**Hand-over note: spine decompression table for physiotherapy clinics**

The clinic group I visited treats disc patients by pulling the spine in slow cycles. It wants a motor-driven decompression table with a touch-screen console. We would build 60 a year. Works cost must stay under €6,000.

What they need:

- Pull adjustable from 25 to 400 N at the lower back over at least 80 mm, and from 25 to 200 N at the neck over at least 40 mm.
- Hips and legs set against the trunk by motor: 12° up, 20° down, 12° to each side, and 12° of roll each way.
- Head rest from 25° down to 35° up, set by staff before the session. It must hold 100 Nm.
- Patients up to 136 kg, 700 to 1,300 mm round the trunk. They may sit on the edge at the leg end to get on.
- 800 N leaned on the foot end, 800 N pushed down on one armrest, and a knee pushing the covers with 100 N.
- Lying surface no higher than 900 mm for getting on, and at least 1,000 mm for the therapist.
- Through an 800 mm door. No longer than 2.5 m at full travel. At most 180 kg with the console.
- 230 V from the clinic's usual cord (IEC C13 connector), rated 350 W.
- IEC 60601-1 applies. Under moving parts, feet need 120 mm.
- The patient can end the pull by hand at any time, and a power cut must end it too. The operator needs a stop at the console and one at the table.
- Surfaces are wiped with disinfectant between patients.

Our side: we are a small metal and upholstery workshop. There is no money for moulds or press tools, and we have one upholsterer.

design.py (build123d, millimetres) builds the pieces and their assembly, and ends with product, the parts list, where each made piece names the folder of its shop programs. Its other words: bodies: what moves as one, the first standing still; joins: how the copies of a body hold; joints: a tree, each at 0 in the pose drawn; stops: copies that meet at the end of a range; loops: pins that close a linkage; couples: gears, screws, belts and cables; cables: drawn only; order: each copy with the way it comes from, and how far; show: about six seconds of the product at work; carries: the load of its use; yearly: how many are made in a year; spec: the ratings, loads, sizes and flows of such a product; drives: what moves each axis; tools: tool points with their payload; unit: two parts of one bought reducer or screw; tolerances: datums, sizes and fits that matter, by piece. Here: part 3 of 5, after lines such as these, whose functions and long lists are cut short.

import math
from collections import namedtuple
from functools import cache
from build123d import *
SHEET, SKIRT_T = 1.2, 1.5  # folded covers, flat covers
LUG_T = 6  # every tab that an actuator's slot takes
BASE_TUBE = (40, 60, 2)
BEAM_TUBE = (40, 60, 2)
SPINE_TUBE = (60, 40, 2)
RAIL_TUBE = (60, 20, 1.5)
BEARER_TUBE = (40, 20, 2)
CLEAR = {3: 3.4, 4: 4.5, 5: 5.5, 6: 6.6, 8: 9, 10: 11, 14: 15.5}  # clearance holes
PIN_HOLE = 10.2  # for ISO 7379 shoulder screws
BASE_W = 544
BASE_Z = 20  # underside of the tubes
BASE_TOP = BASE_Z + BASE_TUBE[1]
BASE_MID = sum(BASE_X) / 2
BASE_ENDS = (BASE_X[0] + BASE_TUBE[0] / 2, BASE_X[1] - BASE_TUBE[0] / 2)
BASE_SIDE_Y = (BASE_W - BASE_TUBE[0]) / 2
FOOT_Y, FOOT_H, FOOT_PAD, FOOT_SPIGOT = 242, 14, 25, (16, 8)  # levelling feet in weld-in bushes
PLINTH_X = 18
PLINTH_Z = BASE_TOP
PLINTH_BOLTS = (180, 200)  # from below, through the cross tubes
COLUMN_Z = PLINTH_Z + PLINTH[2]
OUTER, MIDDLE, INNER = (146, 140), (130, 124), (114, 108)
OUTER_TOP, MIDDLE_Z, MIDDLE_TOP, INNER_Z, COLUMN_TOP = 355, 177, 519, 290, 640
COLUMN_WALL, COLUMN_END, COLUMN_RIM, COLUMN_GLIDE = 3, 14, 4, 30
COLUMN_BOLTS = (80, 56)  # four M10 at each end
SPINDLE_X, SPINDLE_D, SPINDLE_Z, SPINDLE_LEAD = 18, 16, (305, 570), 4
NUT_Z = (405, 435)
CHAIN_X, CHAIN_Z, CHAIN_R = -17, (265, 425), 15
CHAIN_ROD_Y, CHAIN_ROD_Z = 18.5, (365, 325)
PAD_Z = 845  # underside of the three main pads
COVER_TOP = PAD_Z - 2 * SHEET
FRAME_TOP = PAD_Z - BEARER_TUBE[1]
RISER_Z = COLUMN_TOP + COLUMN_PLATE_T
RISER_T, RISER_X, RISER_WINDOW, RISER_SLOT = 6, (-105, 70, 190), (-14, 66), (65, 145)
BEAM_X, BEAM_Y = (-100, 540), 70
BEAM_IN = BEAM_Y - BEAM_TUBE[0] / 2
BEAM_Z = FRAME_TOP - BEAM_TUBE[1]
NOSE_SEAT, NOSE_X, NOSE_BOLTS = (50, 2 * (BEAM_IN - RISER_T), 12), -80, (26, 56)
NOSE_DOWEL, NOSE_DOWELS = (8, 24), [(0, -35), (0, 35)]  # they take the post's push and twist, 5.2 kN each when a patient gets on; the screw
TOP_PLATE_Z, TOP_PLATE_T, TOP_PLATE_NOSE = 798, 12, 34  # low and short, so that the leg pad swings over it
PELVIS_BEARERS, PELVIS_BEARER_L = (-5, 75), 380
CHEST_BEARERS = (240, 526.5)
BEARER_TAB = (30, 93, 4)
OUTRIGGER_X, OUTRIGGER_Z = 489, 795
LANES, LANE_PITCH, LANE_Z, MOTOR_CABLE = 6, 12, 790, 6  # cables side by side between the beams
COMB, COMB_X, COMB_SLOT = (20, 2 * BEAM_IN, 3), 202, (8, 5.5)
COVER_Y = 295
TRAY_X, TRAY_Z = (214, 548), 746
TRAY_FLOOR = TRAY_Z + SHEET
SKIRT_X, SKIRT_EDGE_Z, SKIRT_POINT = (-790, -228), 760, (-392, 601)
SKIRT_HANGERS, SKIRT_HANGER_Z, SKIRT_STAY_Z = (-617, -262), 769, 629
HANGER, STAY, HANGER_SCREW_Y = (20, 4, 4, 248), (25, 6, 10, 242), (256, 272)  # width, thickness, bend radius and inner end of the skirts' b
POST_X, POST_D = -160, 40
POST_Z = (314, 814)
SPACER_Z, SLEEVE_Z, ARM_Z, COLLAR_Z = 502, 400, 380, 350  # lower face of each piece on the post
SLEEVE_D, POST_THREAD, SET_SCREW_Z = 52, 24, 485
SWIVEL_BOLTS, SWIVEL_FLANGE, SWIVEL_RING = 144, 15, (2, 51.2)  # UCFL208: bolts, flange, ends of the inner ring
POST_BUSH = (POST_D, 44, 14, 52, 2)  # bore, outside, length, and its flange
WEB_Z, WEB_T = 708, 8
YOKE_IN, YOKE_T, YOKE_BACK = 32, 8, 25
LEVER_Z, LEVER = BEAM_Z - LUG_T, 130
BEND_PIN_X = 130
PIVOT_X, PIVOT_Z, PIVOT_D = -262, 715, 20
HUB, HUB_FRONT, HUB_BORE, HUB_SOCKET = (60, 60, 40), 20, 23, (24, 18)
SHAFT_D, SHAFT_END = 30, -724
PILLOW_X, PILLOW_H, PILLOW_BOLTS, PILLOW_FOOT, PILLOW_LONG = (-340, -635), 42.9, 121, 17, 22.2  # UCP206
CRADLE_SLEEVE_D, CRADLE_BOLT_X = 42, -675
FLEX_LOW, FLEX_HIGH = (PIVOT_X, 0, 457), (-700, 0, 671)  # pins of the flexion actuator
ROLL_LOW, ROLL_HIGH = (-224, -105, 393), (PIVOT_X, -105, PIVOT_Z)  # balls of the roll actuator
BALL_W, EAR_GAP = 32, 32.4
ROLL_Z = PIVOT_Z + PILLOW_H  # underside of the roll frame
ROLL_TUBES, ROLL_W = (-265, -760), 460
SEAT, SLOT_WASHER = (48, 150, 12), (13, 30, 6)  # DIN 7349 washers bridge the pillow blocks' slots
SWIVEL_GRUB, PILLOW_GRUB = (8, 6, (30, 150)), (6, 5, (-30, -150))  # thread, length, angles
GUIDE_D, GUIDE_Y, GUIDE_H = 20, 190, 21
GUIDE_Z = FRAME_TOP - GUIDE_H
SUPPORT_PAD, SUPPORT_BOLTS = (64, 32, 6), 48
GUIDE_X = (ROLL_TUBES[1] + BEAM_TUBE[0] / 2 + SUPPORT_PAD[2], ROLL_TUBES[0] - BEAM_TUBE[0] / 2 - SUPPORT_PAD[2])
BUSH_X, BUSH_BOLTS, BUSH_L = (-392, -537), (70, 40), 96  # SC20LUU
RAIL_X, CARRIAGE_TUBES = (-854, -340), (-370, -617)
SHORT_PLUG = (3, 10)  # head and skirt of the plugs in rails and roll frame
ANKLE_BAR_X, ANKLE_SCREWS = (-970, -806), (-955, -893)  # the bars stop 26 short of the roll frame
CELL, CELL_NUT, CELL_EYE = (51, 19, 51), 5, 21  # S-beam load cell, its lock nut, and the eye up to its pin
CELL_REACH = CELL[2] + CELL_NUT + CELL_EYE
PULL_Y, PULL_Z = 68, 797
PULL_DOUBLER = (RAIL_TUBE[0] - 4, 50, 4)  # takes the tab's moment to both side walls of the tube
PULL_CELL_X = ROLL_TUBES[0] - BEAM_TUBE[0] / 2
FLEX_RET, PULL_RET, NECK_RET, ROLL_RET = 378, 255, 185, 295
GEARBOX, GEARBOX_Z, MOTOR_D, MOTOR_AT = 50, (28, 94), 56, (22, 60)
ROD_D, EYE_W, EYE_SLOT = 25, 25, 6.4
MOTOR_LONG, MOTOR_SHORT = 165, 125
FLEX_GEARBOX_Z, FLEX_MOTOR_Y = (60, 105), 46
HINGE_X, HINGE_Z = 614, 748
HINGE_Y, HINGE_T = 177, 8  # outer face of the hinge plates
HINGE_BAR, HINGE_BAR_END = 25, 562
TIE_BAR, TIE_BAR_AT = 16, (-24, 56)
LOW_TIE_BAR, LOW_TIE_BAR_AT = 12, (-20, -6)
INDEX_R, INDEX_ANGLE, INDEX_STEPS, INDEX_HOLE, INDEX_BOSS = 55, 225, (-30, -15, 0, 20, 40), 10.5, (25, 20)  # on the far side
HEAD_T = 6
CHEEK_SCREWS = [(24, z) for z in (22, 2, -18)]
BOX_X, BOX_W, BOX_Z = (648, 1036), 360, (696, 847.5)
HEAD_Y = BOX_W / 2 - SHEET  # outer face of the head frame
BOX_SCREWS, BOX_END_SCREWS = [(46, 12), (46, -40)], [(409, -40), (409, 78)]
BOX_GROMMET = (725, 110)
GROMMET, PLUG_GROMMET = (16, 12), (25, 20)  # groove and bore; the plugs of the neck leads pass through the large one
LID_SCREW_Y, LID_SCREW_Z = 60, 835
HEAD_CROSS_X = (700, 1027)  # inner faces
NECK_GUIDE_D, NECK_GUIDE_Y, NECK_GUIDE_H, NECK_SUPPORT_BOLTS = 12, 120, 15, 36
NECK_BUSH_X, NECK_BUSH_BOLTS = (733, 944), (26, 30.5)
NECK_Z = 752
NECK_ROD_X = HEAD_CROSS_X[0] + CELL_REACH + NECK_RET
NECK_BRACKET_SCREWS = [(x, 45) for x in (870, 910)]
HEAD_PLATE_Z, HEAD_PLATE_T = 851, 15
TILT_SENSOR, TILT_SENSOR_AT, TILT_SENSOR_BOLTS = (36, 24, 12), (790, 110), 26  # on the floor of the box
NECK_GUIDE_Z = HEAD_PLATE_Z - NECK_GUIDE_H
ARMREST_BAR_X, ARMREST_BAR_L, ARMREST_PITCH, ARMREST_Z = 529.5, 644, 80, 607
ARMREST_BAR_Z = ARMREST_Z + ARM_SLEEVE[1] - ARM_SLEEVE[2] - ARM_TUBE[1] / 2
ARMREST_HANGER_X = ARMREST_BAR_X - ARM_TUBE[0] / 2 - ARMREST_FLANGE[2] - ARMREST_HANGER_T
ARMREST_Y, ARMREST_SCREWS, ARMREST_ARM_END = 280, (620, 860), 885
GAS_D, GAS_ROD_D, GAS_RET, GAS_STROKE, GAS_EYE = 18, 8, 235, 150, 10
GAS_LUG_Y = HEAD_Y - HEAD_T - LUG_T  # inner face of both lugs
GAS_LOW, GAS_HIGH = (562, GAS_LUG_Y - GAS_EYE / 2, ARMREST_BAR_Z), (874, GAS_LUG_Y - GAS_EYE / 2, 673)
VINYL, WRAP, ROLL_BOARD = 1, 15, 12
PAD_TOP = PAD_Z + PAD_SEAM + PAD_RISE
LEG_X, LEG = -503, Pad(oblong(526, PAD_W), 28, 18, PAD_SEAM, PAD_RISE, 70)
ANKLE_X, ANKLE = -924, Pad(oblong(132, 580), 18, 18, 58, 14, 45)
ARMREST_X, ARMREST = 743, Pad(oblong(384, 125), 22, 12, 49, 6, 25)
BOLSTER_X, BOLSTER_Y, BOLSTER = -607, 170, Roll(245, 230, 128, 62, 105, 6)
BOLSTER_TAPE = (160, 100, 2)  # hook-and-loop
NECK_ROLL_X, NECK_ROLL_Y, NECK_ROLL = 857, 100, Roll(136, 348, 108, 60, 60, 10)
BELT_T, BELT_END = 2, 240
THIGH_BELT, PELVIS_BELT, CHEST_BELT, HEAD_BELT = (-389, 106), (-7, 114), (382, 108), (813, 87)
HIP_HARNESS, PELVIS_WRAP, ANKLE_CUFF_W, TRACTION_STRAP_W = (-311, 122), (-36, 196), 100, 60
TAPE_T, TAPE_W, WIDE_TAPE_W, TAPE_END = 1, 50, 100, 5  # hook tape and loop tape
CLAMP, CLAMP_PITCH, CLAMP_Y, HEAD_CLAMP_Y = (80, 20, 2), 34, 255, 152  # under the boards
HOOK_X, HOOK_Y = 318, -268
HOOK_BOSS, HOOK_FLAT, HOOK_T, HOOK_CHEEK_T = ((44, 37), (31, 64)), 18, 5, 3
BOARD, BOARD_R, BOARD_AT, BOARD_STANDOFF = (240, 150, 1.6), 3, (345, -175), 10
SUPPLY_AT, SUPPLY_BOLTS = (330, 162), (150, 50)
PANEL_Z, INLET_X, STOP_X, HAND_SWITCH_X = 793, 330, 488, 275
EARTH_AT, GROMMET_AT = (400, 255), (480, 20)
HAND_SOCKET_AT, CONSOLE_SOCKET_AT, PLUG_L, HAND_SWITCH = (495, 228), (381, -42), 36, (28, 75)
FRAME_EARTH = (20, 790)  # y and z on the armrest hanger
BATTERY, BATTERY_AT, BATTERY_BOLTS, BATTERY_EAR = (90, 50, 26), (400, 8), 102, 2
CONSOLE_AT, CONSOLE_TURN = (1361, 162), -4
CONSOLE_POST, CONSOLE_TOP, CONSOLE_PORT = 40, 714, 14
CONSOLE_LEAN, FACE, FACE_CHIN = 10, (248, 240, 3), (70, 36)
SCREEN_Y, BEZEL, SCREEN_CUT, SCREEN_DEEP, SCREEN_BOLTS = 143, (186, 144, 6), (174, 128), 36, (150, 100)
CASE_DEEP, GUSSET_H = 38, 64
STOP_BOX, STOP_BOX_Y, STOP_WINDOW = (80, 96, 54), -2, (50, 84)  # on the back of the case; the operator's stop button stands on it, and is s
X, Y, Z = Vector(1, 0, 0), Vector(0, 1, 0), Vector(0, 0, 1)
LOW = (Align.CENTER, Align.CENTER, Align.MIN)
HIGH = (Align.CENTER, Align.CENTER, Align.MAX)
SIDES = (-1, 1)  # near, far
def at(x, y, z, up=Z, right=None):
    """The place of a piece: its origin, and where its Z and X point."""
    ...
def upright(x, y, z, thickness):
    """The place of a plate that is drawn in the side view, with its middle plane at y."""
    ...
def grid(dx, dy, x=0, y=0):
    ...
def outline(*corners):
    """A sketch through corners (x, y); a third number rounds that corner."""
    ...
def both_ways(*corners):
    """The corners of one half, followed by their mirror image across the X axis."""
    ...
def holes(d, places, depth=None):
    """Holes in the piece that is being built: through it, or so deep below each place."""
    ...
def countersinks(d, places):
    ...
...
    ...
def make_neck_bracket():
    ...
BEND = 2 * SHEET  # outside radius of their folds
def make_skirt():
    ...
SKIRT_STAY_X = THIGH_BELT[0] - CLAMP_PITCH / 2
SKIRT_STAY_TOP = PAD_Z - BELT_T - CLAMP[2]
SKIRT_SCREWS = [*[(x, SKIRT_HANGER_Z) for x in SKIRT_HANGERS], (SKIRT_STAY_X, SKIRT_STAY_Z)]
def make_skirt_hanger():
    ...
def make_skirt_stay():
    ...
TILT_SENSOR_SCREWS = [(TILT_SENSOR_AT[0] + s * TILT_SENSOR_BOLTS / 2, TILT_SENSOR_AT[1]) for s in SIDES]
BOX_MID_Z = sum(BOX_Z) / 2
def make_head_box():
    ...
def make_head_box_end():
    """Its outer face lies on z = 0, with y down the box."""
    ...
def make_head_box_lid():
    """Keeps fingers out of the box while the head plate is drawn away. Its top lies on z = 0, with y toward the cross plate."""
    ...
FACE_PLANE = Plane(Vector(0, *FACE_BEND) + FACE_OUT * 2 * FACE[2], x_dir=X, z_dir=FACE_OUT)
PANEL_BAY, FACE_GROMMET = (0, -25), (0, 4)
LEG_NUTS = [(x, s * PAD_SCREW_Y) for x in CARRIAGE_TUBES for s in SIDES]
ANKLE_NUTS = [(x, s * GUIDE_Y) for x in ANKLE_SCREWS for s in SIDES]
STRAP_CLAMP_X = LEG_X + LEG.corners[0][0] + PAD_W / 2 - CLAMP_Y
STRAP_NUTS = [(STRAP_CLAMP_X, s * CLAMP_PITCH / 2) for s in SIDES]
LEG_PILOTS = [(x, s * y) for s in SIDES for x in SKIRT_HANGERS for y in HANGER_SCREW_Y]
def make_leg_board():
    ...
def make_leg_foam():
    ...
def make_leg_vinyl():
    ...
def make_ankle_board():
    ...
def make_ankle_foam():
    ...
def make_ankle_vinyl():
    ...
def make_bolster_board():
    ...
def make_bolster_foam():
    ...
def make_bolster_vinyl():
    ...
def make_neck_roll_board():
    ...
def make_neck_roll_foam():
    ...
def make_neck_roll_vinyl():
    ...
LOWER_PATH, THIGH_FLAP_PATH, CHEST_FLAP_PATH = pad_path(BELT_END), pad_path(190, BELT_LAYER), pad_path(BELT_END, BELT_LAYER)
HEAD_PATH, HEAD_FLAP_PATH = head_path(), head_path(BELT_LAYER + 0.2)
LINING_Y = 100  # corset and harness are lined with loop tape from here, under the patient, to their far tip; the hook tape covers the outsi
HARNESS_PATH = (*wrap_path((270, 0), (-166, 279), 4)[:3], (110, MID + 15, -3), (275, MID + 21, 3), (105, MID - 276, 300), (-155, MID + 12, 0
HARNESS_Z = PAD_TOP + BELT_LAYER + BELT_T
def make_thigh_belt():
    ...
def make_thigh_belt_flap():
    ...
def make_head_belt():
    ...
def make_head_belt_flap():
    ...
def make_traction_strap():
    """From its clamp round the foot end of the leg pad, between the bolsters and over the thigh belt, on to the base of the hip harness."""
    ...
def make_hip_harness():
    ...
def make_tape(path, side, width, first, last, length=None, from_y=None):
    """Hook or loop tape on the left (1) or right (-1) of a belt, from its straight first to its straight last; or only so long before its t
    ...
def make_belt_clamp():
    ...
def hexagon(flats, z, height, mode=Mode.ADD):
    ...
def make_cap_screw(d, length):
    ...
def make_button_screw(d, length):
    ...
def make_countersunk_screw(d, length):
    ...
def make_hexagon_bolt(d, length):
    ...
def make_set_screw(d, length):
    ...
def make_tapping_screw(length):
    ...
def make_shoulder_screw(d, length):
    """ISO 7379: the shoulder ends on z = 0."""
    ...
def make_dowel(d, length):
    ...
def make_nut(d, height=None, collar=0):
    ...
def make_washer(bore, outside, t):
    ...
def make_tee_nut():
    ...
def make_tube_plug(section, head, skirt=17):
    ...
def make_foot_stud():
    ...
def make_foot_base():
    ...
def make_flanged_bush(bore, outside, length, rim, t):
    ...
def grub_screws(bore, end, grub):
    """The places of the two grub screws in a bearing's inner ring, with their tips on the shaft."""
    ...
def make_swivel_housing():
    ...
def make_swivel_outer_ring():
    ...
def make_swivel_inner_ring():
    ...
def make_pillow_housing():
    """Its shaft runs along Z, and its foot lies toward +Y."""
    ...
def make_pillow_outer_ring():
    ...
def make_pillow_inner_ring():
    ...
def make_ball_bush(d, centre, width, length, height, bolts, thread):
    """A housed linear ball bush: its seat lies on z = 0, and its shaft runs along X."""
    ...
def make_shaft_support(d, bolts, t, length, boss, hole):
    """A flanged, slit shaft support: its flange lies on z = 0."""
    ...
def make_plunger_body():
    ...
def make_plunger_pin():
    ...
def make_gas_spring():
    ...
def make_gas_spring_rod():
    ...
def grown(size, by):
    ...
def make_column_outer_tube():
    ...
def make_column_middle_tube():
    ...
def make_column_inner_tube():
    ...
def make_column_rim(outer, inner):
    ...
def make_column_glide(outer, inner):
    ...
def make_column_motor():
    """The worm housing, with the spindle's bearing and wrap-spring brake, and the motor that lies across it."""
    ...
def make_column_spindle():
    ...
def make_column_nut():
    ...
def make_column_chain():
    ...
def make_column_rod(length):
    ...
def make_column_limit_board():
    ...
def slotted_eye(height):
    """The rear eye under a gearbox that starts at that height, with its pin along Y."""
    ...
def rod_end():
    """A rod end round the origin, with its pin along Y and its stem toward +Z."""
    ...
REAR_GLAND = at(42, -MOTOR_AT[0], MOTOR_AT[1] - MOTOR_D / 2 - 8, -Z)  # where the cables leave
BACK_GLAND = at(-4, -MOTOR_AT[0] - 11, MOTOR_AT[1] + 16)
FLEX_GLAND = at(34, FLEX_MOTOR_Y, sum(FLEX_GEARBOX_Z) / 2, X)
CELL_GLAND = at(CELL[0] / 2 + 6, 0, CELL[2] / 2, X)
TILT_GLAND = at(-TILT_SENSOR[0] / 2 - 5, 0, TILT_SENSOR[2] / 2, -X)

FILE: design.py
def worm_actuator(ret, reach, eye, gland):
    """The case of an actuator whose motor stands square to its tube, toward +X."""
    low, high = GEARBOX_Z
    top = ret - 22 if ret < ROLL_RET else 229
    with BuildPart() as case:
        with Locations((0, 0, low)):
            Box(GEARBOX, GEARBOX, high - low, align=LOW)
        fillet(case.edges(), 4)
        with Locations((0, -GEARBOX / 2, (low + high) / 2)):
            Box(GEARBOX - 12, 3, high - low - 10)  # the lid of the worm wheel
        add(eye)
        add(turned((0, high), (47, high), (47, high + 31), (45, high + 33), (38, high + 33), (38, top - 5), (40, top - 5), (40, top), (0, top)))
        with Locations(at(0, -MOTOR_AT[0], MOTOR_AT[1], X)):
            add(turned((0, -18), (26, -18), (30, -16), (30, 14), (MOTOR_D - 8, 28), (MOTOR_D, 30), (MOTOR_D, reach - 12), (MOTOR_D + 1, reach - 12), (MOTOR_D + 1, reach - 4), (MOTOR_D - 7, reach), (0, reach)))
        with Locations(gland):
            Cylinder(5.5, 12, align=HIGH)
        holes(ROD_D + 0.3, [(0, 0, top)], top - high + 8)
    return case.part


def slotted_rod(start, ret):
    with BuildPart() as rod:
        add(turned((0, start), (ROD_D, start), (ROD_D, ret + 10), (ROD_D - 4, ret + 12), (0, ret + 12)))
        holes(PIN_HOLE, [at(0, 0, ret, Y)])
        with Locations((0, 0, ret)):
            Box(2 * ROD_D, EYE_SLOT, 36, mode=Mode.SUBTRACT)
    return rod.part


@cache
def make_pull_actuator(ret):
    return worm_actuator(ret, MOTOR_LONG, slotted_eye(GEARBOX_Z[0]).rotate(Axis.Z, 90), REAR_GLAND)


@cache
def make_pull_rod(ret):
    return slotted_rod(GEARBOX_Z[1] - 6, ret)


@cache
def make_roll_actuator():
    return worm_actuator(ROLL_RET, MOTOR_SHORT, rod_end(), BACK_GLAND)


@cache
def make_roll_rod():
    with BuildPart() as rod:
        add(turned((0, GEARBOX_Z[1] - 6), (ROD_D, GEARBOX_Z[1] - 6), (ROD_D, ROLL_RET - GEARBOX_Z[0]), (0, ROLL_RET - GEARBOX_Z[0])))
        with Locations(at(0, 0, ROLL_RET, -Z)):
            add(rod_end())
    return rod.part


@cache
def make_rod_end_ball():
    with BuildPart() as ball:
        Sphere(11)
        Cylinder(6.8, BALL_W)
        holes(10.05, [(0, 0)])
    return ball.part


@cache
def make_flexion_actuator():
    """Its motor lies beside its tube, toward +Y."""
    (low, high), offset, top = FLEX_GEARBOX_Z, FLEX_MOTOR_Y, FLEX_RET - 22
    with BuildPart() as case:
        with BuildSketch(Plane.XY.offset(low)):
            with Locations((0, offset / 2)):
                SlotCenterToCenter(offset, 52, rotation=90)
        extrude(amount=high - low)
        fillet(case.edges().group_by(Axis.Z)[0] + case.edges().group_by(Axis.Z)[-1], 2.5)
        add(slotted_eye(low))
        add(turned((0, high), (38, high), (38, top - 14), (41, top - 14), (41, top), (0, top)))
        with Locations((0, offset, high)):
            add(turned((0, 0), (42, 0), (42, 89), (36, 92), (0, 92)))
        with Locations(FLEX_GLAND):
            Cylinder(5.5, 12, align=HIGH)
        holes(ROD_D + 0.3, [(0, 0, top)], top - high + 2)
    return case.part


@cache
def make_flexion_rod():
    return slotted_rod(FLEX_GEARBOX_Z[1], FLEX_RET)


@cache
def make_load_cell():
    """An S-beam along Z, tapped M10 at both ends."""
    with BuildPart() as cell:
        Box(*CELL, align=LOW)
        with Locations((7, 0, 16), (-7, 0, CELL[2] - 16)):
            Box(CELL[0] - 10, CELL[1], 3, mode=Mode.SUBTRACT)
        with Locations(CELL_GLAND):
            Cylinder(4, 7, align=HIGH)
        holes(11, [at(x, 0, CELL[2] / 2, Y) for x in (-6, 6)])
        holes(10, [at(0, 0, 0, -Z), (0, 0, CELL[2])], 14.5)
    return cell.part


# ---------------------------------------------------------------- Bought: electrics
@cache
def make_power_supply():
    with BuildPart() as supply:
        with Locations((-8.5, 0, 0)):
            Box(198, 115, 30, align=LOW)
        Box(215, 115, 1.5, align=LOW)
        with Locations((98, -12, 0)):
            Box(15, 87, 17, align=LOW)
        with Locations(*[(98, -54.75 + 9.5 * k, 0) for k in range(10)]):
            Box(15, 1.5, 25, align=LOW)  # barriers between its nine terminals
        with Locations(*[(99, -50 + 9.5 * k, 17) for k in range(9)]):
            Cylinder(3.3, 2.5, align=LOW)
        with Locations((26, 0, 30)), GridLocations(12, 0, 9, 1):
            Box(5, 90, 2, mode=Mode.SUBTRACT)  # vents
        holes(60, [(-70, 0, 30)], 1)  # fan
        holes(4, [at(x, y, 0, -Z) for x, y in grid(*SUPPLY_BOLTS)], 4)
    return supply.part


@cache
def make_terminal_cover():
    with BuildPart() as cover:
        with Locations((90.5, -12, 29.5)):
            Box(18.2, 87, 1.2, align=(Align.MIN, Align.CENTER, Align.MAX))
        with Locations((108.7, -12, 29.5)):
            Box(1.2, 87, 7, align=(Align.MAX, Align.CENTER, Align.MAX))
    return cover.part


@cache
def make_inlet():
    with BuildPart() as inlet:
        with BuildSketch():
            add(outline(*both_ways((26, 3, 4), (15.5, 25.7, 2), (-15.5, 25.7, 2), (-26, 3, 4))))
        extrude(amount=3)
        with BuildSketch():
            RectangleRounded(27.1, 47.1, 2.3)
        extrude(amount=-24)
        with BuildSketch(Plane.XY.offset(3)):
            with Locations((0, -13.5)):
                Polygon((-12.3, -8.3), (12.3, -8.3), (12.3, 3.3), (7.3, 8.3), (-7.3, 8.3), (-12.3, 3.3), align=None)
        extrude(amount=-16.5, mode=Mode.SUBTRACT)
        with Locations((-7, -15.5, -14), (7, -15.5, -14), (0, -11.5, -14)):
            Box(2, 4, 15.5, align=LOW)  # pins
        with Locations((-7, -15.5, -24), (7, -15.5, -24), (0, -11.5, -24), (-4, 14, -24), (4, 14, -24)):
            Box(0.8, 4.8, 16)  # tabs
        with Locations((0, 0.3, 3)):
            Box(23, 7, 1.5)  # fuse drawer
        with Locations(Location((0, 14, 3), (0, -9, 0))):
            Box(17.6, 12.6, 4)  # rocker
        countersinks(3, [(s * 20, 0, 3) for s in SIDES])
    return inlet.part


@cache
def make_stop_body():
    return turned((0, -13), (22, -13), (22, 0), (29.5, 0), (29.5, 10), (27.5, 11), (18.3, 11), (18.3, 5), (0, 5))


@cache
def make_stop_head():
    with BuildPart() as head:
        add(turned((0, 5), (18, 5), (18, 20), (40, 20), (40, 39), (0, 39)))
        fillet(head.edges().group_by(Axis.Z)[-1], 9.5)
    return head.part


@cache
def make_panel_nut(d, outside, height):
    with BuildPart() as nut:
        hexagon(outside, 0, height)
        holes(d, [(0, 0)])
    return nut.part


@cache
def make_stop_contacts():
    with BuildPart() as contacts:
        with Locations((0, 0, -13)):
            Box(29.5, 29.5, 6, align=HIGH)
        with Locations((0, 0, -19)), GridLocations(10, 0, 2, 1):
            Box(9.7, 38, 28, align=HIGH)
        holes(5.5, [at(x, y, -47, -Z) for x, y in grid(10, 28)], 2)  # terminal screws
    return contacts.part


@cache
def make_panel_socket(d, pins):
    with BuildPart() as socket:
        add(turned((0, -10), (d, -10), (d, 0), (d + 3, 0), (d + 3, 1.5), (d, 1.5), (d, 7), (d - 3, 7), (d - 3, 0), (0, 0)))
        with Locations((0, 0, -4)), PolarLocations(d / 6 if pins < 5 else d / 4, pins):
            Cylinder(0.6, 20)
    return socket.part


@cache
def make_panel_plug(d):
    """As it sits on its socket: coupling nut, shell and cable clamp."""
    return turned((d, 1.5), (d + 3, 1.5), (d + 3, 10), (d - 1, 11), (d - 1, 30), (8, PLUG_L), (0, PLUG_L), (0, 7), (d, 7))


@cache
def make_hand_switch():
    """A pendant along Z, with a flat on its back, where the magnet sits."""
    (d, length), back = HAND_SWITCH, HAND_SWITCH[0] / 2 - 2
    with BuildPart() as pendant:
        add(turned((0, 8), (18, 8), (18, 2), (16, 2), (16, 0), (d - 4, 0), (d, 2), (d, length - 20), (d - 10, length - 6), (8, length - 6), (8, length), (0, length)))
        split(bisect_by=Plane.XZ.offset(back), keep=Keep.BOTTOM)
    return pendant.part


@cache
def make_hand_switch_button():
    """Its lip lies behind the pendant's mouth."""
    return turned((0, -6), (12, -6), (15.8, -4), (15.8, 2), (17.8, 2), (17.8, 4), (6, 4), (6, 8), (0, 8))


@cache
def make_tilt_sensor():
    with BuildPart() as sensor:
        with BuildSketch():
            RectangleRounded(*TILT_SENSOR[:2], 3)
        extrude(amount=TILT_SENSOR[2])
        with Locations(TILT_GLAND):
            Cylinder(3, 6, align=HIGH)
        holes(3, [at(s * TILT_SENSOR_BOLTS / 2, 0, 0, -Z) for s in SIDES], 7)
    return sensor.part


@cache
def make_battery():
    length, width, height = BATTERY
    with BuildPart() as pack:
        with BuildSketch():
            RectangleRounded(length, width, 4)
        extrude(amount=height)
        fillet(pack.edges().group_by(Axis.Z)[-1], 2)
        with BuildSketch():
            RectangleRounded(BATTERY_BOLTS + 12, width - 20, 4)
        extrude(amount=BATTERY_EAR)
        holes(CLEAR[4], [(s * BATTERY_BOLTS / 2, 0) for s in SIDES])
    return pack.part


@cache
def make_grommet(t, size=GROMMET):
    d, bore = size
    return turned((bore, -t - 3), (d - 1, -t - 3), (d + 2.5, -t), (d, -t), (d, 0), (d + 5, 0), (d + 5, 2), (bore, 2))


@cache
def make_cable_tie():
    """Drawn shut round a cable along X, and round the comb's web under it."""
    half, low = (LANE_PITCH - COMB_SLOT[1]) / 2, -MOTOR_CABLE / 2 - COMB[2]
    with BuildPart() as tie:
        with BuildSketch(Plane.YZ):
            for grow, mode in ((1, Mode.ADD), (0, Mode.SUBTRACT)):
                Circle(half + grow, mode=mode)
                with Locations((0, (low - grow) / 2)):
                    Rectangle(2 * (half + grow), grow - low, mode=mode)
        extrude(amount=1.25, both=True)
        with Locations((0, 0, half + 0.5)):
            Box(4.5, 4.5, 3.8, align=LOW)
    return tie.part


@cache
def make_ring_terminal():
    with BuildPart() as terminal:
        with BuildSketch():
            Circle(4.25)
            Rectangle(9, 3.4, align=(Align.MIN, Align.CENTER))
        extrude(amount=0.8)
        with Locations(at(7.8, 0, 2.5, X)):
            Cylinder(2.45, 10.5, align=LOW)
        holes(4.3, [(0, 0)])
    return terminal.part

@cache
def make_touch_panel():
    with BuildPart() as panel:
        with BuildSketch():
            RectangleRounded(*BEZEL[:2], 8)
        extrude(amount=BEZEL[2])
        fillet(panel.edges().group_by(Axis.Z)[-1], 2)
        with BuildSketch():
            RectangleRounded(*grown(SCREEN_CUT, -1), 3)
        extrude(amount=-SCREEN_DEEP)
        with Locations((0, 4, BEZEL[2])):
            Box(154, 88, 2, align=HIGH, mode=Mode.SUBTRACT)
            Box(BEZEL[0] - 8, 104, 0.5, align=HIGH, mode=Mode.SUBTRACT)  # the band of the front foil
        with Locations((*PANEL_BAY, -SCREEN_DEEP)):
            Box(60, 40, 14, align=LOW, mode=Mode.SUBTRACT)  # the bay of its plug
        with Locations(*[(x, y, -SCREEN_DEEP) for x, y in grid(*SCREEN_BOLTS)]):
            Cylinder(5, FACE[2] + CASE_DEEP - SHEET - SCREEN_DEEP, align=HIGH)
        holes(4, [at(x, y, SHEET - FACE[2] - CASE_DEEP, -Z) for x, y in grid(*SCREEN_BOLTS)], 10)
    return panel.part


@cache
def make_touch_glass():
    with BuildPart() as glass:
        with Locations((0, 4, BEZEL[2] - 2)):
            Box(154, 88, 1.2, align=LOW)
    return glass.part


@cache
def make_bolster_tape():
    with BuildPart() as tape:
        Box(*BOLSTER_TAPE, align=LOW)
    return tape.part


# ---------------------------------------------------------------- Places that several pieces share
def from_below(places, z):
    return [at(x, y, z, -Z) for x, y in places]


PLINTH_HOLES = grid(*PLINTH_BOLTS, PLINTH_X)
FEET = [(x, s * FOOT_Y) for x in BASE_ENDS for s in SIDES]
BASE_AXIS_Z = BASE_Z + BASE_TUBE[1] / 2
BEARER_Z = PAD_Z - BEARER_TUBE[1] / 2
SWIVEL_AT = at(POST_X, 0, RISER_Z, Z, Y)
TOP_PLATE_TOP = TOP_PLATE_Z + TOP_PLATE_T
PILLOWS = (at(PILLOW_X[0], 0, PIVOT_Z, X, Y), at(PILLOW_X[1], 0, PIVOT_Z, -X, -Y))
PILLOW_SEATS = [at(x, s * PILLOW_BOLTS / 2, ROLL_Z - PILLOW_FOOT, -Z) for x in PILLOW_X for s in SIDES]
SUPPORTS = [at(x, s * GUIDE_Y, GUIDE_Z, -X * k, Y * k) for k, x in zip(SIDES, GUIDE_X) for s in SIDES]
NECK_SUPPORTS = [at(x, s * NECK_GUIDE_Y, NECK_GUIDE_Z, -X * k, Y * k) for k, x in zip(SIDES, HEAD_CROSS_X) for s in SIDES]

BEND_AT = (BEND_PIN_X, LEVER, LEVER_Z + LUG_T / 2)
BEND_LEVER_AT = (POST_X, *BEND_AT[1:])
FLEX_WAY = (Vector(FLEX_HIGH) - Vector(FLEX_LOW)).normalized()
FLEX_DOWN = FLEX_WAY.cross(Y)
ROLL_WAY = (Vector(ROLL_HIGH) - Vector(ROLL_LOW)).normalized()
BEND_CASE = at(*BEND_AT, -X, -Z)
FLEX_CASE = at(*FLEX_LOW, FLEX_WAY, -FLEX_DOWN)
ROLL_CASE = at(*ROLL_LOW, ROLL_WAY, ARM_ACROSS.cross(ROLL_WAY))
PULL_CELL = at(PULL_CELL_X, PULL_Y, PULL_Z, -X, Y)
NECK_CELL = at(HEAD_CROSS_X[0], 0, NECK_Z, X, Y)
PULL_CASE = at(PULL_CELL_X - CELL_REACH, PULL_Y, PULL_Z, -X, -Z)
NECK_CASE = at(HEAD_CROSS_X[0] + CELL_REACH, 0, NECK_Z, X, -Z)
TILT_SENSOR_SEAT = at(*TILT_SENSOR_AT, BOX_Z[0] + SHEET)
PULL_ROD_AT = (PULL_CELL_X - CELL_REACH - PULL_RET, PULL_Y, PULL_Z)
NECK_ROD_AT = (NECK_ROD_X, 0, NECK_Z)
LOW_BALL, HIGH_BALL = at(*ROLL_LOW, ARM_ACROSS, ARM_WAY), at(*ROLL_HIGH, Y)
EAR_OUT = EAR_GAP / 2 + LUG_T


PIVOT_W = 2 * (YOKE_IN + YOKE_T)
PIVOT_PIN = at(PIVOT_X, PIVOT_W / 2, PIVOT_Z, -Y)
EYE_PINS = [  # where each shoulder ends: four in the rear eyes of the actuators, four in their rods
    at(*(Vector(centre) - head * EYE_W / 2), head)
    for centre, head in ((BEND_AT, Z), (FLEX_LOW, Y), (PULL_CASE.position, Z), (NECK_CASE.position, Z), (BEND_LEVER_AT, Z), (FLEX_HIGH, -Y), (PULL_ROD_AT, Y), (NECK_ROD_AT, -Y))
]
TURNED_OVER = at(0, 0, 0, -Z)
GAS_WAY = (Vector(GAS_LOW) - Vector(GAS_HIGH)).normalized()
GAS_PINS = [at(x, GAS_LUG_Y, z, -Y) for x, y, z in (GAS_LOW, GAS_HIGH)]

BOLSTERS = [at(BOLSTER_X, s * BOLSTER_Y, PAD_TOP + BOLSTER_TAPE[2]) for s in SIDES]
NECK_ROLLS = [at(NECK_ROLL_X, s * NECK_ROLL_Y, HEAD_PLATE_TOP, Z, Y * s) for s in SIDES]
ARMRESTS = [at(ARMREST_X, s * ARMREST_Y, ARMREST_Z) for s in SIDES]
CLAMP_Z = PAD_Z - BELT_T
CUFF_Z = FRAME_TOP + ANKLE.seam + ANKLE.rise
HOOK_LINK_Y = HOOK_Y + HOOK_FLAT + HOOK_T / 2
BOARD_Z = TRAY_Z + BOARD_STANDOFF
INLET, STOP_BUTTON = (at(x, COVER_Y, PANEL_Z, Y) for x in (INLET_X, STOP_X))
HAND_SOCKET, CONSOLE_SOCKET = from_below((HAND_SOCKET_AT, CONSOLE_SOCKET_AT), TRAY_Z)
PENDANT = at(HAND_SWITCH_X, COVER_Y + HAND_SWITCH[0] / 2 - 2, PANEL_Z + 22, -Z, -X)
EARTH_SEATS = (at(*EARTH_AT, TRAY_FLOOR), at(ARMREST_HANGER_X, *FRAME_EARTH, -X, Z))
EARTH_TERMINALS = (*[at(*EARTH_AT, TRAY_FLOOR + 3.7 + 0.8 * k, Z, way) for k, way in enumerate((-X, X, Y))], EARTH_SEATS[1] * Pos(0, 0, 0.5))
BEHIND_PANEL = at(0, 0, -SHEET, -Z)
CONSOLE = Pos(*CONSOLE_AT) * Rot(0, 0, CONSOLE_TURN)
SCREEN = CONSOLE * Pos(0, 0, CONSOLE_TOP) * FACE_PLANE.location * Pos(0, SCREEN_Y)
CASE = SCREEN * Pos(0, 0, -FACE[2] - CASE_DEEP)
CONSOLE_STOP, STOP_BOX_GROMMET = (CASE * at(0, STOP_BOX_Y + s * STOP_BOX[1] / 2, -STOP_BOX[2] / 2, Y * s) for s in (1, -1))


def on_side(s, x, y, z):
    """A screw that goes in from the near (s = -1) or the far side."""
    return at(x, s * y, z, Y * s)


def drawn_out(low, high, ret, right):
    """The place of an actuator's rod, with its eye at high."""
    way = (Vector(high) - Vector(low)).normalized()
    return at(*(Vector(high) - way * ret), way, right)


if __name__ == "__main__":
    assembly = Compound(children=[
        *[at(x, 0, BASE_AXIS_Z, Z, Y) * make_base_end_tube() for x in BASE_ENDS],  # Base end tube
        *[at(BASE_MID, s * BASE_SIDE_Y, BASE_AXIS_Z) * make_base_side_tube() for s in SIDES],  # Base side tube
        *[at(PLINTH_X + s * PLINTH_BOLTS[0] / 2, 0, BASE_AXIS_Z, Z, Y) * make_base_cross_tube() for s in SIDES],  # Base cross tube
        *[at(x, y, FOOT_H) * make_foot_pad() for x, y in FEET],  # Foot pad
        at(BASE_MID, 0, BASE_TOP) * make_deck(),  # Deck-1
        *[on_side(s, x, BASE_W / 2, BASE_AXIS_Z) * make_tube_plug(BASE_TUBE, 5) for s in SIDES for x in BASE_ENDS],  # Tube plug
        *[at(x, y, FOOT_H) * make_foot_stud() for x, y in FEET],  # Foot stud
        *[at(x, y, FOOT_H) * make_foot_base() for x, y in FEET],  # Foot base
        at(0, 0, PLINTH_Z) * make_plinth(),  # Plinth-1
        *[place * make_washer(10.5, 20, 2) for place in from_below(PLINTH_HOLES, BASE_TOP - BASE_TUBE[2])],  # Plinth washer
        *[place * make_cap_screw(10, 16) for place in from_below(PLINTH_HOLES, BASE_TOP - BASE_TUBE[2] - 2)],  # Plinth screw
        *[place * make_countersunk_screw(10, 40) for place in from_below(grid(*COLUMN_BOLTS), PLINTH_Z)],  # Column foot screw

        at(0, 0, COLUMN_Z) * make_column_outer_tube(),  # Column outer tube-1
        at(0, 0, OUTER_TOP - COLUMN_RIM) * make_column_rim(OUTER, MIDDLE),  # Column outer rim-1
        at(CHAIN_X, -CHAIN_ROD_Y, COLUMN_Z + COLUMN_END) * make_column_rod(CHAIN_ROD_Z[0] - COLUMN_Z - COLUMN_END),  # Column lower rod-1
        at(0, 0, MIDDLE_Z) * make_column_middle_tube(),  # Column middle tube-1
        at(0, 0, MIDDLE_TOP - COLUMN_RIM) * make_column_rim(MIDDLE, INNER),  # Column middle rim-1
        at(0, 0, MIDDLE_Z) * make_column_glide(OUTER, MIDDLE),  # Column middle glide-1
        at(SPINDLE_X, 0, NUT_Z[0]) * make_column_nut(),  # Column nut-1
        at(CHAIN_X, 0, CHAIN_Z[0]) * make_column_chain(),  # Column chain-1
        at(0, 0, INNER_Z) * make_column_inner_tube(),  # Column inner tube-1
        at(0, 0, INNER_Z) * make_column_glide(MIDDLE, INNER),  # Column inner glide-1
        at(CHAIN_X, CHAIN_ROD_Y, CHAIN_ROD_Z[1]) * make_column_rod(COLUMN_TOP - COLUMN_END - CHAIN_ROD_Z[1]),  # Column upper rod-1
        at(0, 0, SPINDLE_Z[1]) * make_column_motor(),  # Column motor-1
        at(SPINDLE_X, 0, SPINDLE_Z[1]) * make_column_spindle(),  # Column spindle-1
        at(SPINDLE_X, INNER[1] / 2 - COLUMN_WALL - 0.8, INNER_Z + 14) * make_column_limit_board(),  # Column limit board-1

        at(0, 0, COLUMN_TOP) * make_column_plate(),  # Column plate-1
        *[upright(0, s * (BEAM_IN - RISER_T / 2), RISER_Z, RISER_T) * make_riser() for s in SIDES],  # Riser
        *[at(sum(BEAM_X) / 2, s * BEAM_Y, BEAM_Z + BEAM_TUBE[1] / 2) * make_beam() for s in SIDES],  # Beam
        at(NOSE_X, 0, TOP_PLATE_Z - NOSE_SEAT[2]) * make_nose_seat(),  # Nose seat-1
        *[at(x, 0, BEARER_Z, Z, Y) * make_pelvis_bearer() for x in PELVIS_BEARERS],  # Pelvis bearer
        *[at(x, 0, BEARER_Z, Z, Y) * make_chest_bearer() for x in CHEST_BEARERS],  # Chest bearer
        *[at(x, y, FRAME_TOP) * make_screw_sleeve() for x, y in CHEST_NUTS],  # Screw sleeve
        *[upright(x, s * (COVER_Y - SHEET - BEARER_TAB[2] / 2), COVER_TOP + 1, BEARER_TAB[2]) * make_bearer_tab() for x in CHEST_BEARERS for s in SIDES],  # Bearer tab
        *[at(OUTRIGGER_X, s * sum(OUTRIGGER_Y) / 2, OUTRIGGER_Z, Z, Y) * make_outrigger() for s in SIDES],  # Outrigger
        at(sum(HINGE_BAR_X) / 2, -HINGE_Y - HINGE_BAR / 2, HINGE_BAR_TOP - HINGE_BAR / 2) * make_hinge_bar(),  # Hinge bar-1
        at(sum(HINGE_BAR_X) / 2, HINGE_Y + HINGE_BAR / 2, HINGE_BAR_TOP - HINGE_BAR / 2) * make_index_bar(),  # Index bar-1
        upright(HINGE_X, HINGE_T / 2 - HINGE_Y, HINGE_Z, HINGE_T) * make_hinge_plate(),  # Hinge plate-1
        upright(HINGE_X, HINGE_Y - HINGE_T / 2, HINGE_Z, HINGE_T) * make_index_plate(),  # Index plate-1
        at(HINGE_X + TIE_BAR_AT[0], 0, HINGE_Z + TIE_BAR_AT[1], Z, Y) * make_tie_bar(),  # Tie bar-1
        at(HINGE_X + LOW_TIE_BAR_AT[0], 0, HINGE_Z + LOW_TIE_BAR_AT[1], Z, Y) * make_low_tie_bar(),  # Low tie bar-1
        at(BEND_PIN_X, LEVER, LEVER_Z) * make_bend_tab(),  # Bend tab-1
        at(ARMREST_HANGER_X, 0, ARMREST_BAR_Z, X) * make_armrest_hanger(),  # Armrest hanger-1
        at(COMB_X, 0, LANE_Z - MOTOR_CABLE / 2 - COMB[2]) * make_cable_comb(),  # Cable comb-1
        *[at(COMB_X, y, LANE_Z) * make_cable_tie() for y in LANE_Y],  # Cable tie
        *[at(x, y, RISER_Z) * make_cap_screw(10, 25) for x, y in grid(*COLUMN_BOLTS)],  # Column head screw
        at(0, 0, TOP_PLATE_Z) * make_top_plate(),  # Top plate-1
        at(POST_X, 0, TOP_PLATE_TOP) * make_flanged_bush(*POST_BUSH),  # Post bush-1
        *[at(x, y, TOP_PLATE_TOP) * make_cap_screw(8, 25) for x, y in grid(*NOSE_BOLTS, NOSE_X)],  # Top plate screw
        *[at(NOSE_X + x, y, TOP_PLATE_TOP - NOSE_DOWEL[1]) * make_dowel(*NOSE_DOWEL) for x, y in NOSE_DOWELS],  # Top plate dowel
        SWIVEL_AT * make_swivel_housing(),  # Swivel bearing housing-1
        SWIVEL_AT * make_swivel_outer_ring(),  # Swivel bearing outer ring-1
        SWIVEL_AT * make_swivel_inner_ring(),  # Swivel bearing inner ring-1
        *[SWIVEL_AT * grub * make_set_screw(*SWIVEL_GRUB[:2]) for grub in grub_screws(POST_D, SWIVEL_RING[1], SWIVEL_GRUB)],  # Swivel bearing grub screw
        *[at(x, y, RISER_Z + SWIVEL_FLANGE) * make_hexagon_bolt(14, 45) for x, y in SWIVEL_HOLES],  # Swivel bearing bolt
        *[place * make_nut(14, collar=4.2) for place in from_below(SWIVEL_HOLES, COLUMN_TOP)],  # Swivel bearing nut

        at(POST_X, 0, POST_Z[0]) * make_post(),  # Post-1
        at(POST_X, 0, THRUST_Z) * make_thrust_ring(),  # Thrust ring-1
        at(POST_X, 0, WEB_Z) * make_yoke_web(),  # Yoke web-1
        *[upright(PIVOT_X, s * (YOKE_IN + YOKE_T / 2), PIVOT_Z, YOKE_T) * make_yoke_cheek() for s in SIDES],  # Yoke cheek
        at(POST_X, 0, LEVER_Z) * make_bend_lever(),  # Bend lever-1
        at(POST_X, 0, SPACER_Z) * make_post_spacer(),  # Post spacer-1
        at(POST_X, 0, SLEEVE_Z) * make_post_sleeve(),  # Post sleeve-1
        upright(*FLEX_LOW, LUG_T) * make_flexion_lug(),  # Flexion lug-1
        at(POST_X, 0, ARM_Z, Z, ARM_WAY) * make_roll_arm(),  # Roll arm-1
        *[LOW_BALL * Pos(0, 0, s * (EAR_OUT - LUG_T / 2) - LUG_T / 2) * make_arm_ear() for s in SIDES],  # Arm ear
        at(POST_X, 0, COLLAR_Z) * make_post_collar(),  # Post collar-1
        at(POST_X, 0, COLLAR_Z, -Z) * make_nut(POST_THREAD, collar=7.2),  # Post nut-1
        at(POST_X + POST_D / 2 + 7.55, 0, SET_SCREW_Z, X) * make_set_screw(8, 10),  # Sleeve set screw-1
        PIVOT_PIN * make_shoulder_screw(PIVOT_D, PIVOT_W),  # Pivot pin-1
        PIVOT_PIN * TURNED_OVER * make_nut(16, collar=4.8),  # Pivot nut-1

        at(PIVOT_X, 0, PIVOT_Z) * make_cradle_hub(),  # Cradle hub-1
        at(HUB_END, 0, PIVOT_Z, -X) * make_cradle_shaft(),  # Cradle shaft-1
        *[on_side(s, PIVOT_X, HUB[1] / 2, PIVOT_Z) * make_flanged_bush(PIVOT_D, HUB_BORE, 21.5, 30, 1.5) for s in SIDES],  # Pivot bush
        at(CRADLE_SLEEVE_X, 0, PIVOT_Z, -X) * make_cradle_sleeve(),  # Cradle sleeve-1
        upright(*FLEX_HIGH, LUG_T) * make_cradle_lug(),  # Cradle lug-1
        on_side(-1, CRADLE_BOLT_X, CRADLE_SLEEVE_D / 2, PIVOT_Z) * make_cap_screw(8, 55),  # Cradle bolt-1
        on_side(1, CRADLE_BOLT_X, CRADLE_SLEEVE_D / 2, PIVOT_Z) * make_nut(8, collar=2.4),  # Cradle nut-1
        *[place * make_pillow_housing() for place in PILLOWS],  # Pillow block housing
        *[place * make_pillow_outer_ring() for place in PILLOWS],  # Pillow block outer ring
        *[place * make_pillow_inner_ring() for place in PILLOWS],  # Pillow block inner ring
        *[place * grub * make_set_screw(*PILLOW_GRUB[:2]) for place in PILLOWS for grub in grub_screws(SHAFT_D, PILLOW_LONG, PILLOW_GRUB)],  # Pillow block grub screw
        *[place * make_washer(*SLOT_WASHER) for place in PILLOW_SEATS],  # Pillow block washer
        *[place * Pos(0, 0, SLOT_WASHER[2]) * make_hexagon_bolt(12, 35) for place in PILLOW_SEATS],  # Pillow block bolt

        at(ROLL_TUBES[0], 0, ROLL_MID, Z, Y) * make_roll_front_tube(),  # Roll front tube-1
        at(ROLL_TUBES[1], 0, ROLL_MID, Z, Y) * make_roll_rear_tube(),  # Roll rear tube-1
        *[on_side(s, x, ROLL_W / 2, ROLL_MID) * make_tube_plug(BEAM_TUBE, *SHORT_PLUG) for s in SIDES for x in ROLL_TUBES],  # Roll frame plug
        at(sum(SPINE_X) / 2, 0, ROLL_Z + SEAT[2] + SPINE_TUBE[1] / 2) * make_spine(),  # Spine-1
        *[at(x, 0, ROLL_Z) * make_bearing_seat() for x in PILLOW_X],  # Bearing seat
        *[place * Pos(0, 0, -SUPPORT_PAD[2]) * make_support_pad() for place in SUPPORTS],  # Support pad
        *[upright(PIVOT_X, ROLL_HIGH[1] + s * (EAR_OUT - LUG_T / 2), PIVOT_Z, LUG_T) * make_roll_ear() for s in SIDES],  # Roll ear
        *[place * make_shaft_support(GUIDE_D, SUPPORT_BOLTS, 7, 20, 32, CLEAR[6]) for place in SUPPORTS],  # Lumbar shaft support
        *[place * Pos(s * SUPPORT_BOLTS / 2, 0, 7) * make_cap_screw(6, 16) for place in SUPPORTS for s in SIDES],  # Lumbar support screw
        *[at(GUIDE_X[0] + 0.5, s * GUIDE_Y, GUIDE_Z, X) * make_lumbar_shaft() for s in SIDES],  # Lumbar shaft
        PULL_CELL * make_load_cell(),  # Lumbar load cell-1
        PULL_CELL * at(0, 0, -BEAM_TUBE[2], -Z) * make_cap_screw(10, 16),  # Lumbar cell bolt-1
        PULL_CELL * Pos(0, 0, CELL[2]) * make_nut(10, CELL_NUT),  # Lumbar cell nut-1
        PULL_CELL * Pos(0, 0, CELL[2] + CELL_NUT) * make_cell_eye(),  # Lumbar cell eye-1

        *[at(sum(RAIL_X) / 2, s * GUIDE_Y, BEARER_Z) * make_carriage_rail() for s in SIDES],  # Carriage rail
        *[at(RAIL_X[1], s * GUIDE_Y, BEARER_Z, X) * make_tube_plug(RAIL_TUBE, *SHORT_PLUG) for s in SIDES],  # Rail plug
        *[at(x, 0, BEARER_Z, Z, Y) * make_carriage_tube() for x in CARRIAGE_TUBES],  # Carriage tube
        at(CARRIAGE_TUBES[1], PULL_Y, FRAME_TOP - PULL_DOUBLER[2]) * make_pull_doubler(),  # Pull doubler-1
        upright(*PULL_ROD_AT, LUG_T) * make_pull_tab(),  # Pull tab-1
        *[at(x, s * GUIDE_Y, FRAME_TOP, -Z) * make_ball_bush(GUIDE_D, GUIDE_H, 54, BUSH_L, 41, BUSH_BOLTS, 6) for s in SIDES for x in BUSH_X],  # Lumbar ball bush
        *[at(x, s * GUIDE_Y + y, FRAME_TOP + RAIL_TUBE[2]) * make_cap_screw(6, 12) for s in SIDES for x, y in RAIL_HOLES],  # Lumbar bush screw
        *[at(sum(ANKLE_BAR_X) / 2, s * GUIDE_Y, FRAME_TOP - RAIL_TUBE[1] / 2) * make_ankle_bar() for s in SIDES],  # Ankle bar

        BEND_CASE * make_pull_actuator(PULL_RET),  # Bend actuator-1
        drawn_out(BEND_AT, BEND_LEVER_AT, PULL_RET, Y) * make_pull_rod(PULL_RET),  # Bend actuator rod-1
        FLEX_CASE * make_flexion_actuator(),  # Flexion actuator-1
        drawn_out(FLEX_LOW, FLEX_HIGH, FLEX_RET, FLEX_DOWN) * make_flexion_rod(),  # Flexion actuator rod-1
        ROLL_CASE * make_roll_actuator(),  # Roll actuator-1
        drawn_out(ROLL_LOW, ROLL_HIGH, ROLL_RET, Y.cross(ROLL_WAY)) * make_roll_rod(),  # Roll actuator rod-1
        LOW_BALL * make_rod_end_ball(),  # Lower rod end ball-1
        LOW_BALL * at(0, 0, -EAR_OUT, -Z) * make_cap_screw(10, 60),  # Lower rod end bolt-1
        LOW_BALL * Pos(0, 0, EAR_OUT) * make_nut(10, collar=3),  # Lower rod end nut-1
        HIGH_BALL * make_rod_end_ball(),  # Upper rod end ball-1
        HIGH_BALL * at(0, 0, -EAR_OUT, -Z) * make_cap_screw(10, 60),  # Upper rod end bolt-1
        HIGH_BALL * Pos(0, 0, EAR_OUT) * make_nut(10, collar=3),  # Upper rod end nut-1
        PULL_CASE * make_pull_actuator(PULL_RET),  # Lumbar actuator-1
        PULL_CASE * make_pull_rod(PULL_RET),  # Lumbar actuator rod-1
        NECK_CASE * make_pull_actuator(NECK_RET),  # Neck actuator-1
        NECK_CASE * make_pull_rod(NECK_RET),  # Neck actuator rod-1
        *[place * make_shoulder_screw(10, EYE_W) for place in EYE_PINS],  # Eye pin
        *[place * TURNED_OVER * make_nut(8, collar=2.4) for place in EYE_PINS],  # Eye nut

        upright(HINGE_X, -HEAD_Y - HEAD_T / 2, HINGE_Z, HEAD_T) * make_head_cheek(),  # Head cheek-1
        upright(HINGE_X, HEAD_Y + HEAD_T / 2, HINGE_Z, HEAD_T) * make_index_cheek(),  # Index cheek-1
        on_side(1, HINGE_X + INDEX_AT[0], HEAD_Y + HEAD_T, HINGE_Z + INDEX_AT[1]) * make_index_boss(),  # Index boss-1
        on_side(1, HINGE_X + INDEX_AT[0], HEAD_Y + HEAD_T + INDEX_BOSS[1], HINGE_Z + INDEX_AT[1]) * make_plunger_body(),  # Index plunger body-1
        on_side(1, HINGE_X + INDEX_AT[0], HEAD_Y + HEAD_T + INDEX_BOSS[1], HINGE_Z + INDEX_AT[1]) * make_plunger_pin(),  # Index plunger pin-1
        *[at(HINGE_X, s * HEAD_Y, HINGE_Z, -Y * s) * make_flanged_bush(10, 12, 7, 18, 1) for s in SIDES],  # Hinge bush
        *[on_side(s, HINGE_X, HINGE_Y, HINGE_Z) * make_shoulder_screw(10, 10) for s in SIDES],  # Hinge shoulder screw
        *[at(HINGE_X, s * (HINGE_Y - HINGE_T), HINGE_Z, -Y * s) * make_nut(8, 4) for s in SIDES],  # Hinge lock nut
        *[on_side(s, HINGE_X + x, HEAD_Y + HEAD_T, HINGE_Z + z) * make_button_screw(6, 16) for s in SIDES for x, z in STOP_SCREWS],  # Tilt stop screw
        *[on_side(s, HINGE_X + x, HEAD_Y + HEAD_T, HINGE_Z + z) * make_button_screw(6, 12) for s in SIDES for x, z in CHEEK_SCREWS],  # Cheek screw
        *[upright(HINGE_X, s * (HEAD_Y - HEAD_T / 2), HINGE_Z, HEAD_T) * make_head_side() for s in SIDES],  # Head side
        upright(GAS_HIGH[0], GAS_LUG_Y + LUG_T / 2, GAS_HIGH[2], LUG_T) * make_head_lug(),  # Head lug-1
        at(*GAS_HIGH, GAS_WAY, Y.cross(GAS_WAY)) * make_gas_spring(),  # Gas spring-1
        drawn_out(GAS_HIGH, GAS_LOW, GAS_RET, Y.cross(GAS_WAY)) * make_gas_spring_rod(),  # Gas spring rod-1
        *[place * make_shoulder_screw(10, GAS_EYE) for place in GAS_PINS],  # Gas spring pin
        *[place * at(0, 0, -LUG_T, -Z) * make_nut(8, 4) for place in GAS_PINS],  # Gas spring nut
        *[at(x, 0, NECK_GUIDE_Z, X) * make_head_cross_plate() for x in (HEAD_CROSS_X[0] - HEAD_T, HEAD_CROSS_X[1])],  # Head cross plate
        *[place * make_shaft_support(NECK_GUIDE_D, NECK_SUPPORT_BOLTS, 6, 13, 22, CLEAR[5]) for place in NECK_SUPPORTS],  # Neck shaft support
        *[place * Pos(s * NECK_SUPPORT_BOLTS / 2, 0, 6) * make_cap_screw(5, 12) for place in NECK_SUPPORTS for s in SIDES],  # Neck support screw
        *[at(HEAD_CROSS_X[0] + 0.5, s * NECK_GUIDE_Y, NECK_GUIDE_Z, X) * make_neck_shaft() for s in SIDES],  # Neck shaft
        NECK_CELL * make_load_cell(),  # Neck load cell-1
        NECK_CELL * at(0, 0, -HEAD_T, -Z) * make_cap_screw(10, 16),  # Neck cell bolt-1
        NECK_CELL * Pos(0, 0, CELL[2]) * make_nut(10, CELL_NUT),  # Neck cell nut-1
        NECK_CELL * Pos(0, 0, CELL[2] + CELL_NUT) * make_cell_eye(),  # Neck cell eye-1
        at(HEAD_PLATE_X, 0, BOX_Z[0]) * make_head_box(),  # Head box-1
        *[on_side(s, HINGE_X + x, BOX_W / 2, HINGE_Z + z) * make_button_screw(3, 6) for s in SIDES for x, z in BOX_SCREWS],  # Head box screw
        at(BOX_X[1], 0, BOX_MID_Z, -X) * make_head_box_end(),  # Head box end-1

        *[on_side(s, HINGE_X + x, BOX_W / 2 + SHEET, HINGE_Z + z) * make_button_screw(3, 8) for s in SIDES for x, z in BOX_END_SCREWS],  # Head box end screw
        TILT_SENSOR_SEAT * make_tilt_sensor(),  # Tilt sensor-1
        *[place * make_button_screw(3, 6) for place in from_below(TILT_SENSOR_SCREWS, BOX_Z[0])],  # Tilt sensor screw
        at(*BOX_GROMMET, BOX_Z[0] + SHEET) * make_grommet(SHEET, PLUG_GROMMET),  # Head box grommet-1
        at(HEAD_CROSS_X[0] - HEAD_T - BEND, 0, BOX_Z[1], -Z, Y) * make_head_box_lid(),  # Head box lid-1
        *[at(HEAD_CROSS_X[0] - HEAD_T - SHEET, s * LID_SCREW_Y, LID_SCREW_Z, -X) * make_button_screw(4, 6) for s in SIDES],  # Head box lid screw

        at(HEAD_PLATE_X, 0, HEAD_PLATE_Z) * make_head_plate(),  # Head plate-1
        at(HEAD_PLATE_X, 0, HEAD_PLATE_Z) * make_head_plate_nose(),  # Head plate nose-1
        *[at(x, s * NECK_GUIDE_Y, HEAD_PLATE_Z, -Z) * make_ball_bush(NECK_GUIDE_D, NECK_GUIDE_H, 42, 36, 28, NECK_BUSH_BOLTS, 5) for x in NECK_BUSH_X for s in SIDES],  # Neck ball bush
        *[at(x, y, HEAD_PLATE_TOP) * make_countersunk_screw(5, 25) for x, y in NECK_BUSH_HOLES + NECK_BRACKET_SCREWS],  # Head plate screw
        at(*NECK_ROD_AT) * make_neck_bracket(),  # Neck bracket-1
        *[place * make_neck_roll_board() for place in NECK_ROLLS],  # Neck roll board
        *[place * make_neck_roll_foam() for place in NECK_ROLLS],  # Neck roll foam
        *[place * make_neck_roll_vinyl() for place in NECK_ROLLS],  # Neck roll vinyl
        *[at(x, y, HEAD_PLATE_TOP + ROLL_BOARD) * make_tee_nut() for x, y in NECK_ROLL_HOLES],  # Neck roll tee nut
        *[place * make_washer(6.4, 12, 1.6) for place in from_below(NECK_ROLL_HOLES, HEAD_PLATE_Z)],  # Neck roll washer
        *[place * make_button_screw(6, 25) for place in from_below(NECK_ROLL_HOLES, HEAD_PLATE_Z - 1.6)],  # Neck roll screw
        at(HEAD_BELT[0], 0, HEAD_PLATE_Z, Z, -X) * make_head_belt(),  # Head belt-1
        at(HEAD_BELT[0], 0, HEAD_PLATE_Z) * make_head_belt_flap(),  # Head belt flap-1
        at(HEAD_BELT[0], 0, HEAD_PLATE_Z, Z, -X) * make_tape(HEAD_PATH, 1, TAPE_W, 3, 7),  # Head belt loop tape-1
        at(HEAD_BELT[0], 0, HEAD_PLATE_Z) * make_tape(HEAD_FLAP_PATH, -1, TAPE_W, 3, 7),  # Head belt hook tape-1
        *[at(HEAD_BELT[0], s * HEAD_CLAMP_Y, HEAD_PLATE_Z - BELT_T, -Z) * make_belt_clamp() for s in SIDES],  # Head belt clamp
        *[place * make_button_screw(6, 16) for place in from_below(clamp_holes(HEAD_BELT, HEAD_CLAMP_Y), HEAD_PLATE_Z - BELT_T - CLAMP[2])],  # Head belt screw

        at(LEG_X, 0, PAD_Z) * make_leg_board(),  # Leg board-1
        at(LEG_X, 0, PAD_Z) * make_leg_foam(),  # Leg foam-1
        at(LEG_X, 0, PAD_Z) * make_leg_vinyl(),  # Leg vinyl-1
        *[at(x, y, PAD_Z + LEG.board) * make_tee_nut() for x, y in LEG_NUTS + clamp_holes(THIGH_BELT) + STRAP_NUTS],  # Leg tee nut
        *[place * make_button_screw(6, 20) for place in from_below(LEG_NUTS, PAD_Z - RAIL_TUBE[2])],  # Leg pad screw
        at(THIGH_BELT[0], 0, PAD_Z) * make_thigh_belt(),  # Thigh belt-1
        at(THIGH_BELT[0], 0, PAD_Z, Z, -X) * make_thigh_belt_flap(),  # Thigh belt flap-1
        at(THIGH_BELT[0], 0, PAD_Z) * make_tape(LOWER_PATH, 1, TAPE_W, 3, 3, 360),  # Thigh belt loop tape-1
        at(THIGH_BELT[0], 0, PAD_Z, Z, -X) * make_tape(THIGH_FLAP_PATH, -1, TAPE_W, 3, 3, 360),  # Thigh belt hook tape-1
        at(HIP_HARNESS[0], 0, HARNESS_Z) * make_hip_harness(),  # Hip harness-1
        at(HIP_HARNESS[0], 0, HARNESS_Z) * make_tape(HARNESS_PATH, 1, WIDE_TAPE_W, 1, 5, from_y=LINING_Y),  # Hip harness loop tape-1
        at(HIP_HARNESS[0], 0, HARNESS_Z) * make_tape(HARNESS_PATH, -1, WIDE_TAPE_W, 0, 0),  # Hip harness hook tape-1
        at(LEG_X, 0, PAD_Z, Z, -Y) * make_traction_strap(),  # Traction strap-1
        at(STRAP_CLAMP_X, 0, CLAMP_Z, -Z, Y) * make_belt_clamp(),  # Traction strap clamp-1
        *[place * make_button_screw(6, 20) for place in from_below(STRAP_NUTS, CLAMP_Z - CLAMP[2])],  # Traction strap screw
        *[at(THIGH_BELT[0], s * CLAMP_Y, CLAMP_Z, -Z) * make_belt_clamp() for s in SIDES],  # Thigh belt clamp
        *[place * make_button_screw(6, 20) for place in from_below(clamp_holes(THIGH_BELT)[2:], SKIRT_STAY_TOP)],  # Thigh belt screw
        *[at(x, s * (COVER_Y - SKIRT_T), PAD_Z, Z, X * s) * make_skirt_hanger() for s in SIDES for x in SKIRT_HANGERS],  # Skirt hanger
        *[place * make_tapping_screw(16) for place in from_below(LEG_PILOTS, PAD_Z - HANGER[1])],  # Skirt hanger screw
        *[at(SKIRT_STAY_X, s * (COVER_Y - SKIRT_T), SKIRT_STAY_TOP, Z, X * s) * make_skirt_stay() for s in SIDES],  # Skirt stay
        *[place * make_button_screw(6, 25) for place in from_below(clamp_holes(THIGH_BELT)[:2], SKIRT_STAY_TOP - STAY[1])],  # Skirt stay screw
        *[upright(SKIRT_X[1], s * (COVER_Y - SKIRT_T / 2), COVER_TOP, SKIRT_T) * make_skirt() for s in SIDES],  # Skirt
        *[on_side(s, x, COVER_Y, z) * make_button_screw(4, 6) for s in SIDES for x, z in SKIRT_SCREWS],  # Skirt screw
        *[at(BOLSTER_X, s * BOLSTER_Y, PAD_TOP) * make_bolster_tape() for s in SIDES],  # Bolster tape
        *[place * make_bolster_board() for place in BOLSTERS],  # Bolster board
        *[place * make_bolster_foam() for place in BOLSTERS],  # Bolster foam
        *[place * make_bolster_vinyl() for place in BOLSTERS],  # Bolster vinyl
        at(ANKLE_X, 0, FRAME_TOP) * make_ankle_board(),  # Ankle board-1
        at(ANKLE_X, 0, FRAME_TOP) * make_ankle_foam(),  # Ankle foam-1
        at(ANKLE_X, 0, FRAME_TOP) * make_ankle_vinyl(),  # Ankle vinyl-1
        *[at(x, y, FRAME_TOP + ANKLE.board) * make_tee_nut() for x, y in ANKLE_NUTS],  # Ankle tee nut
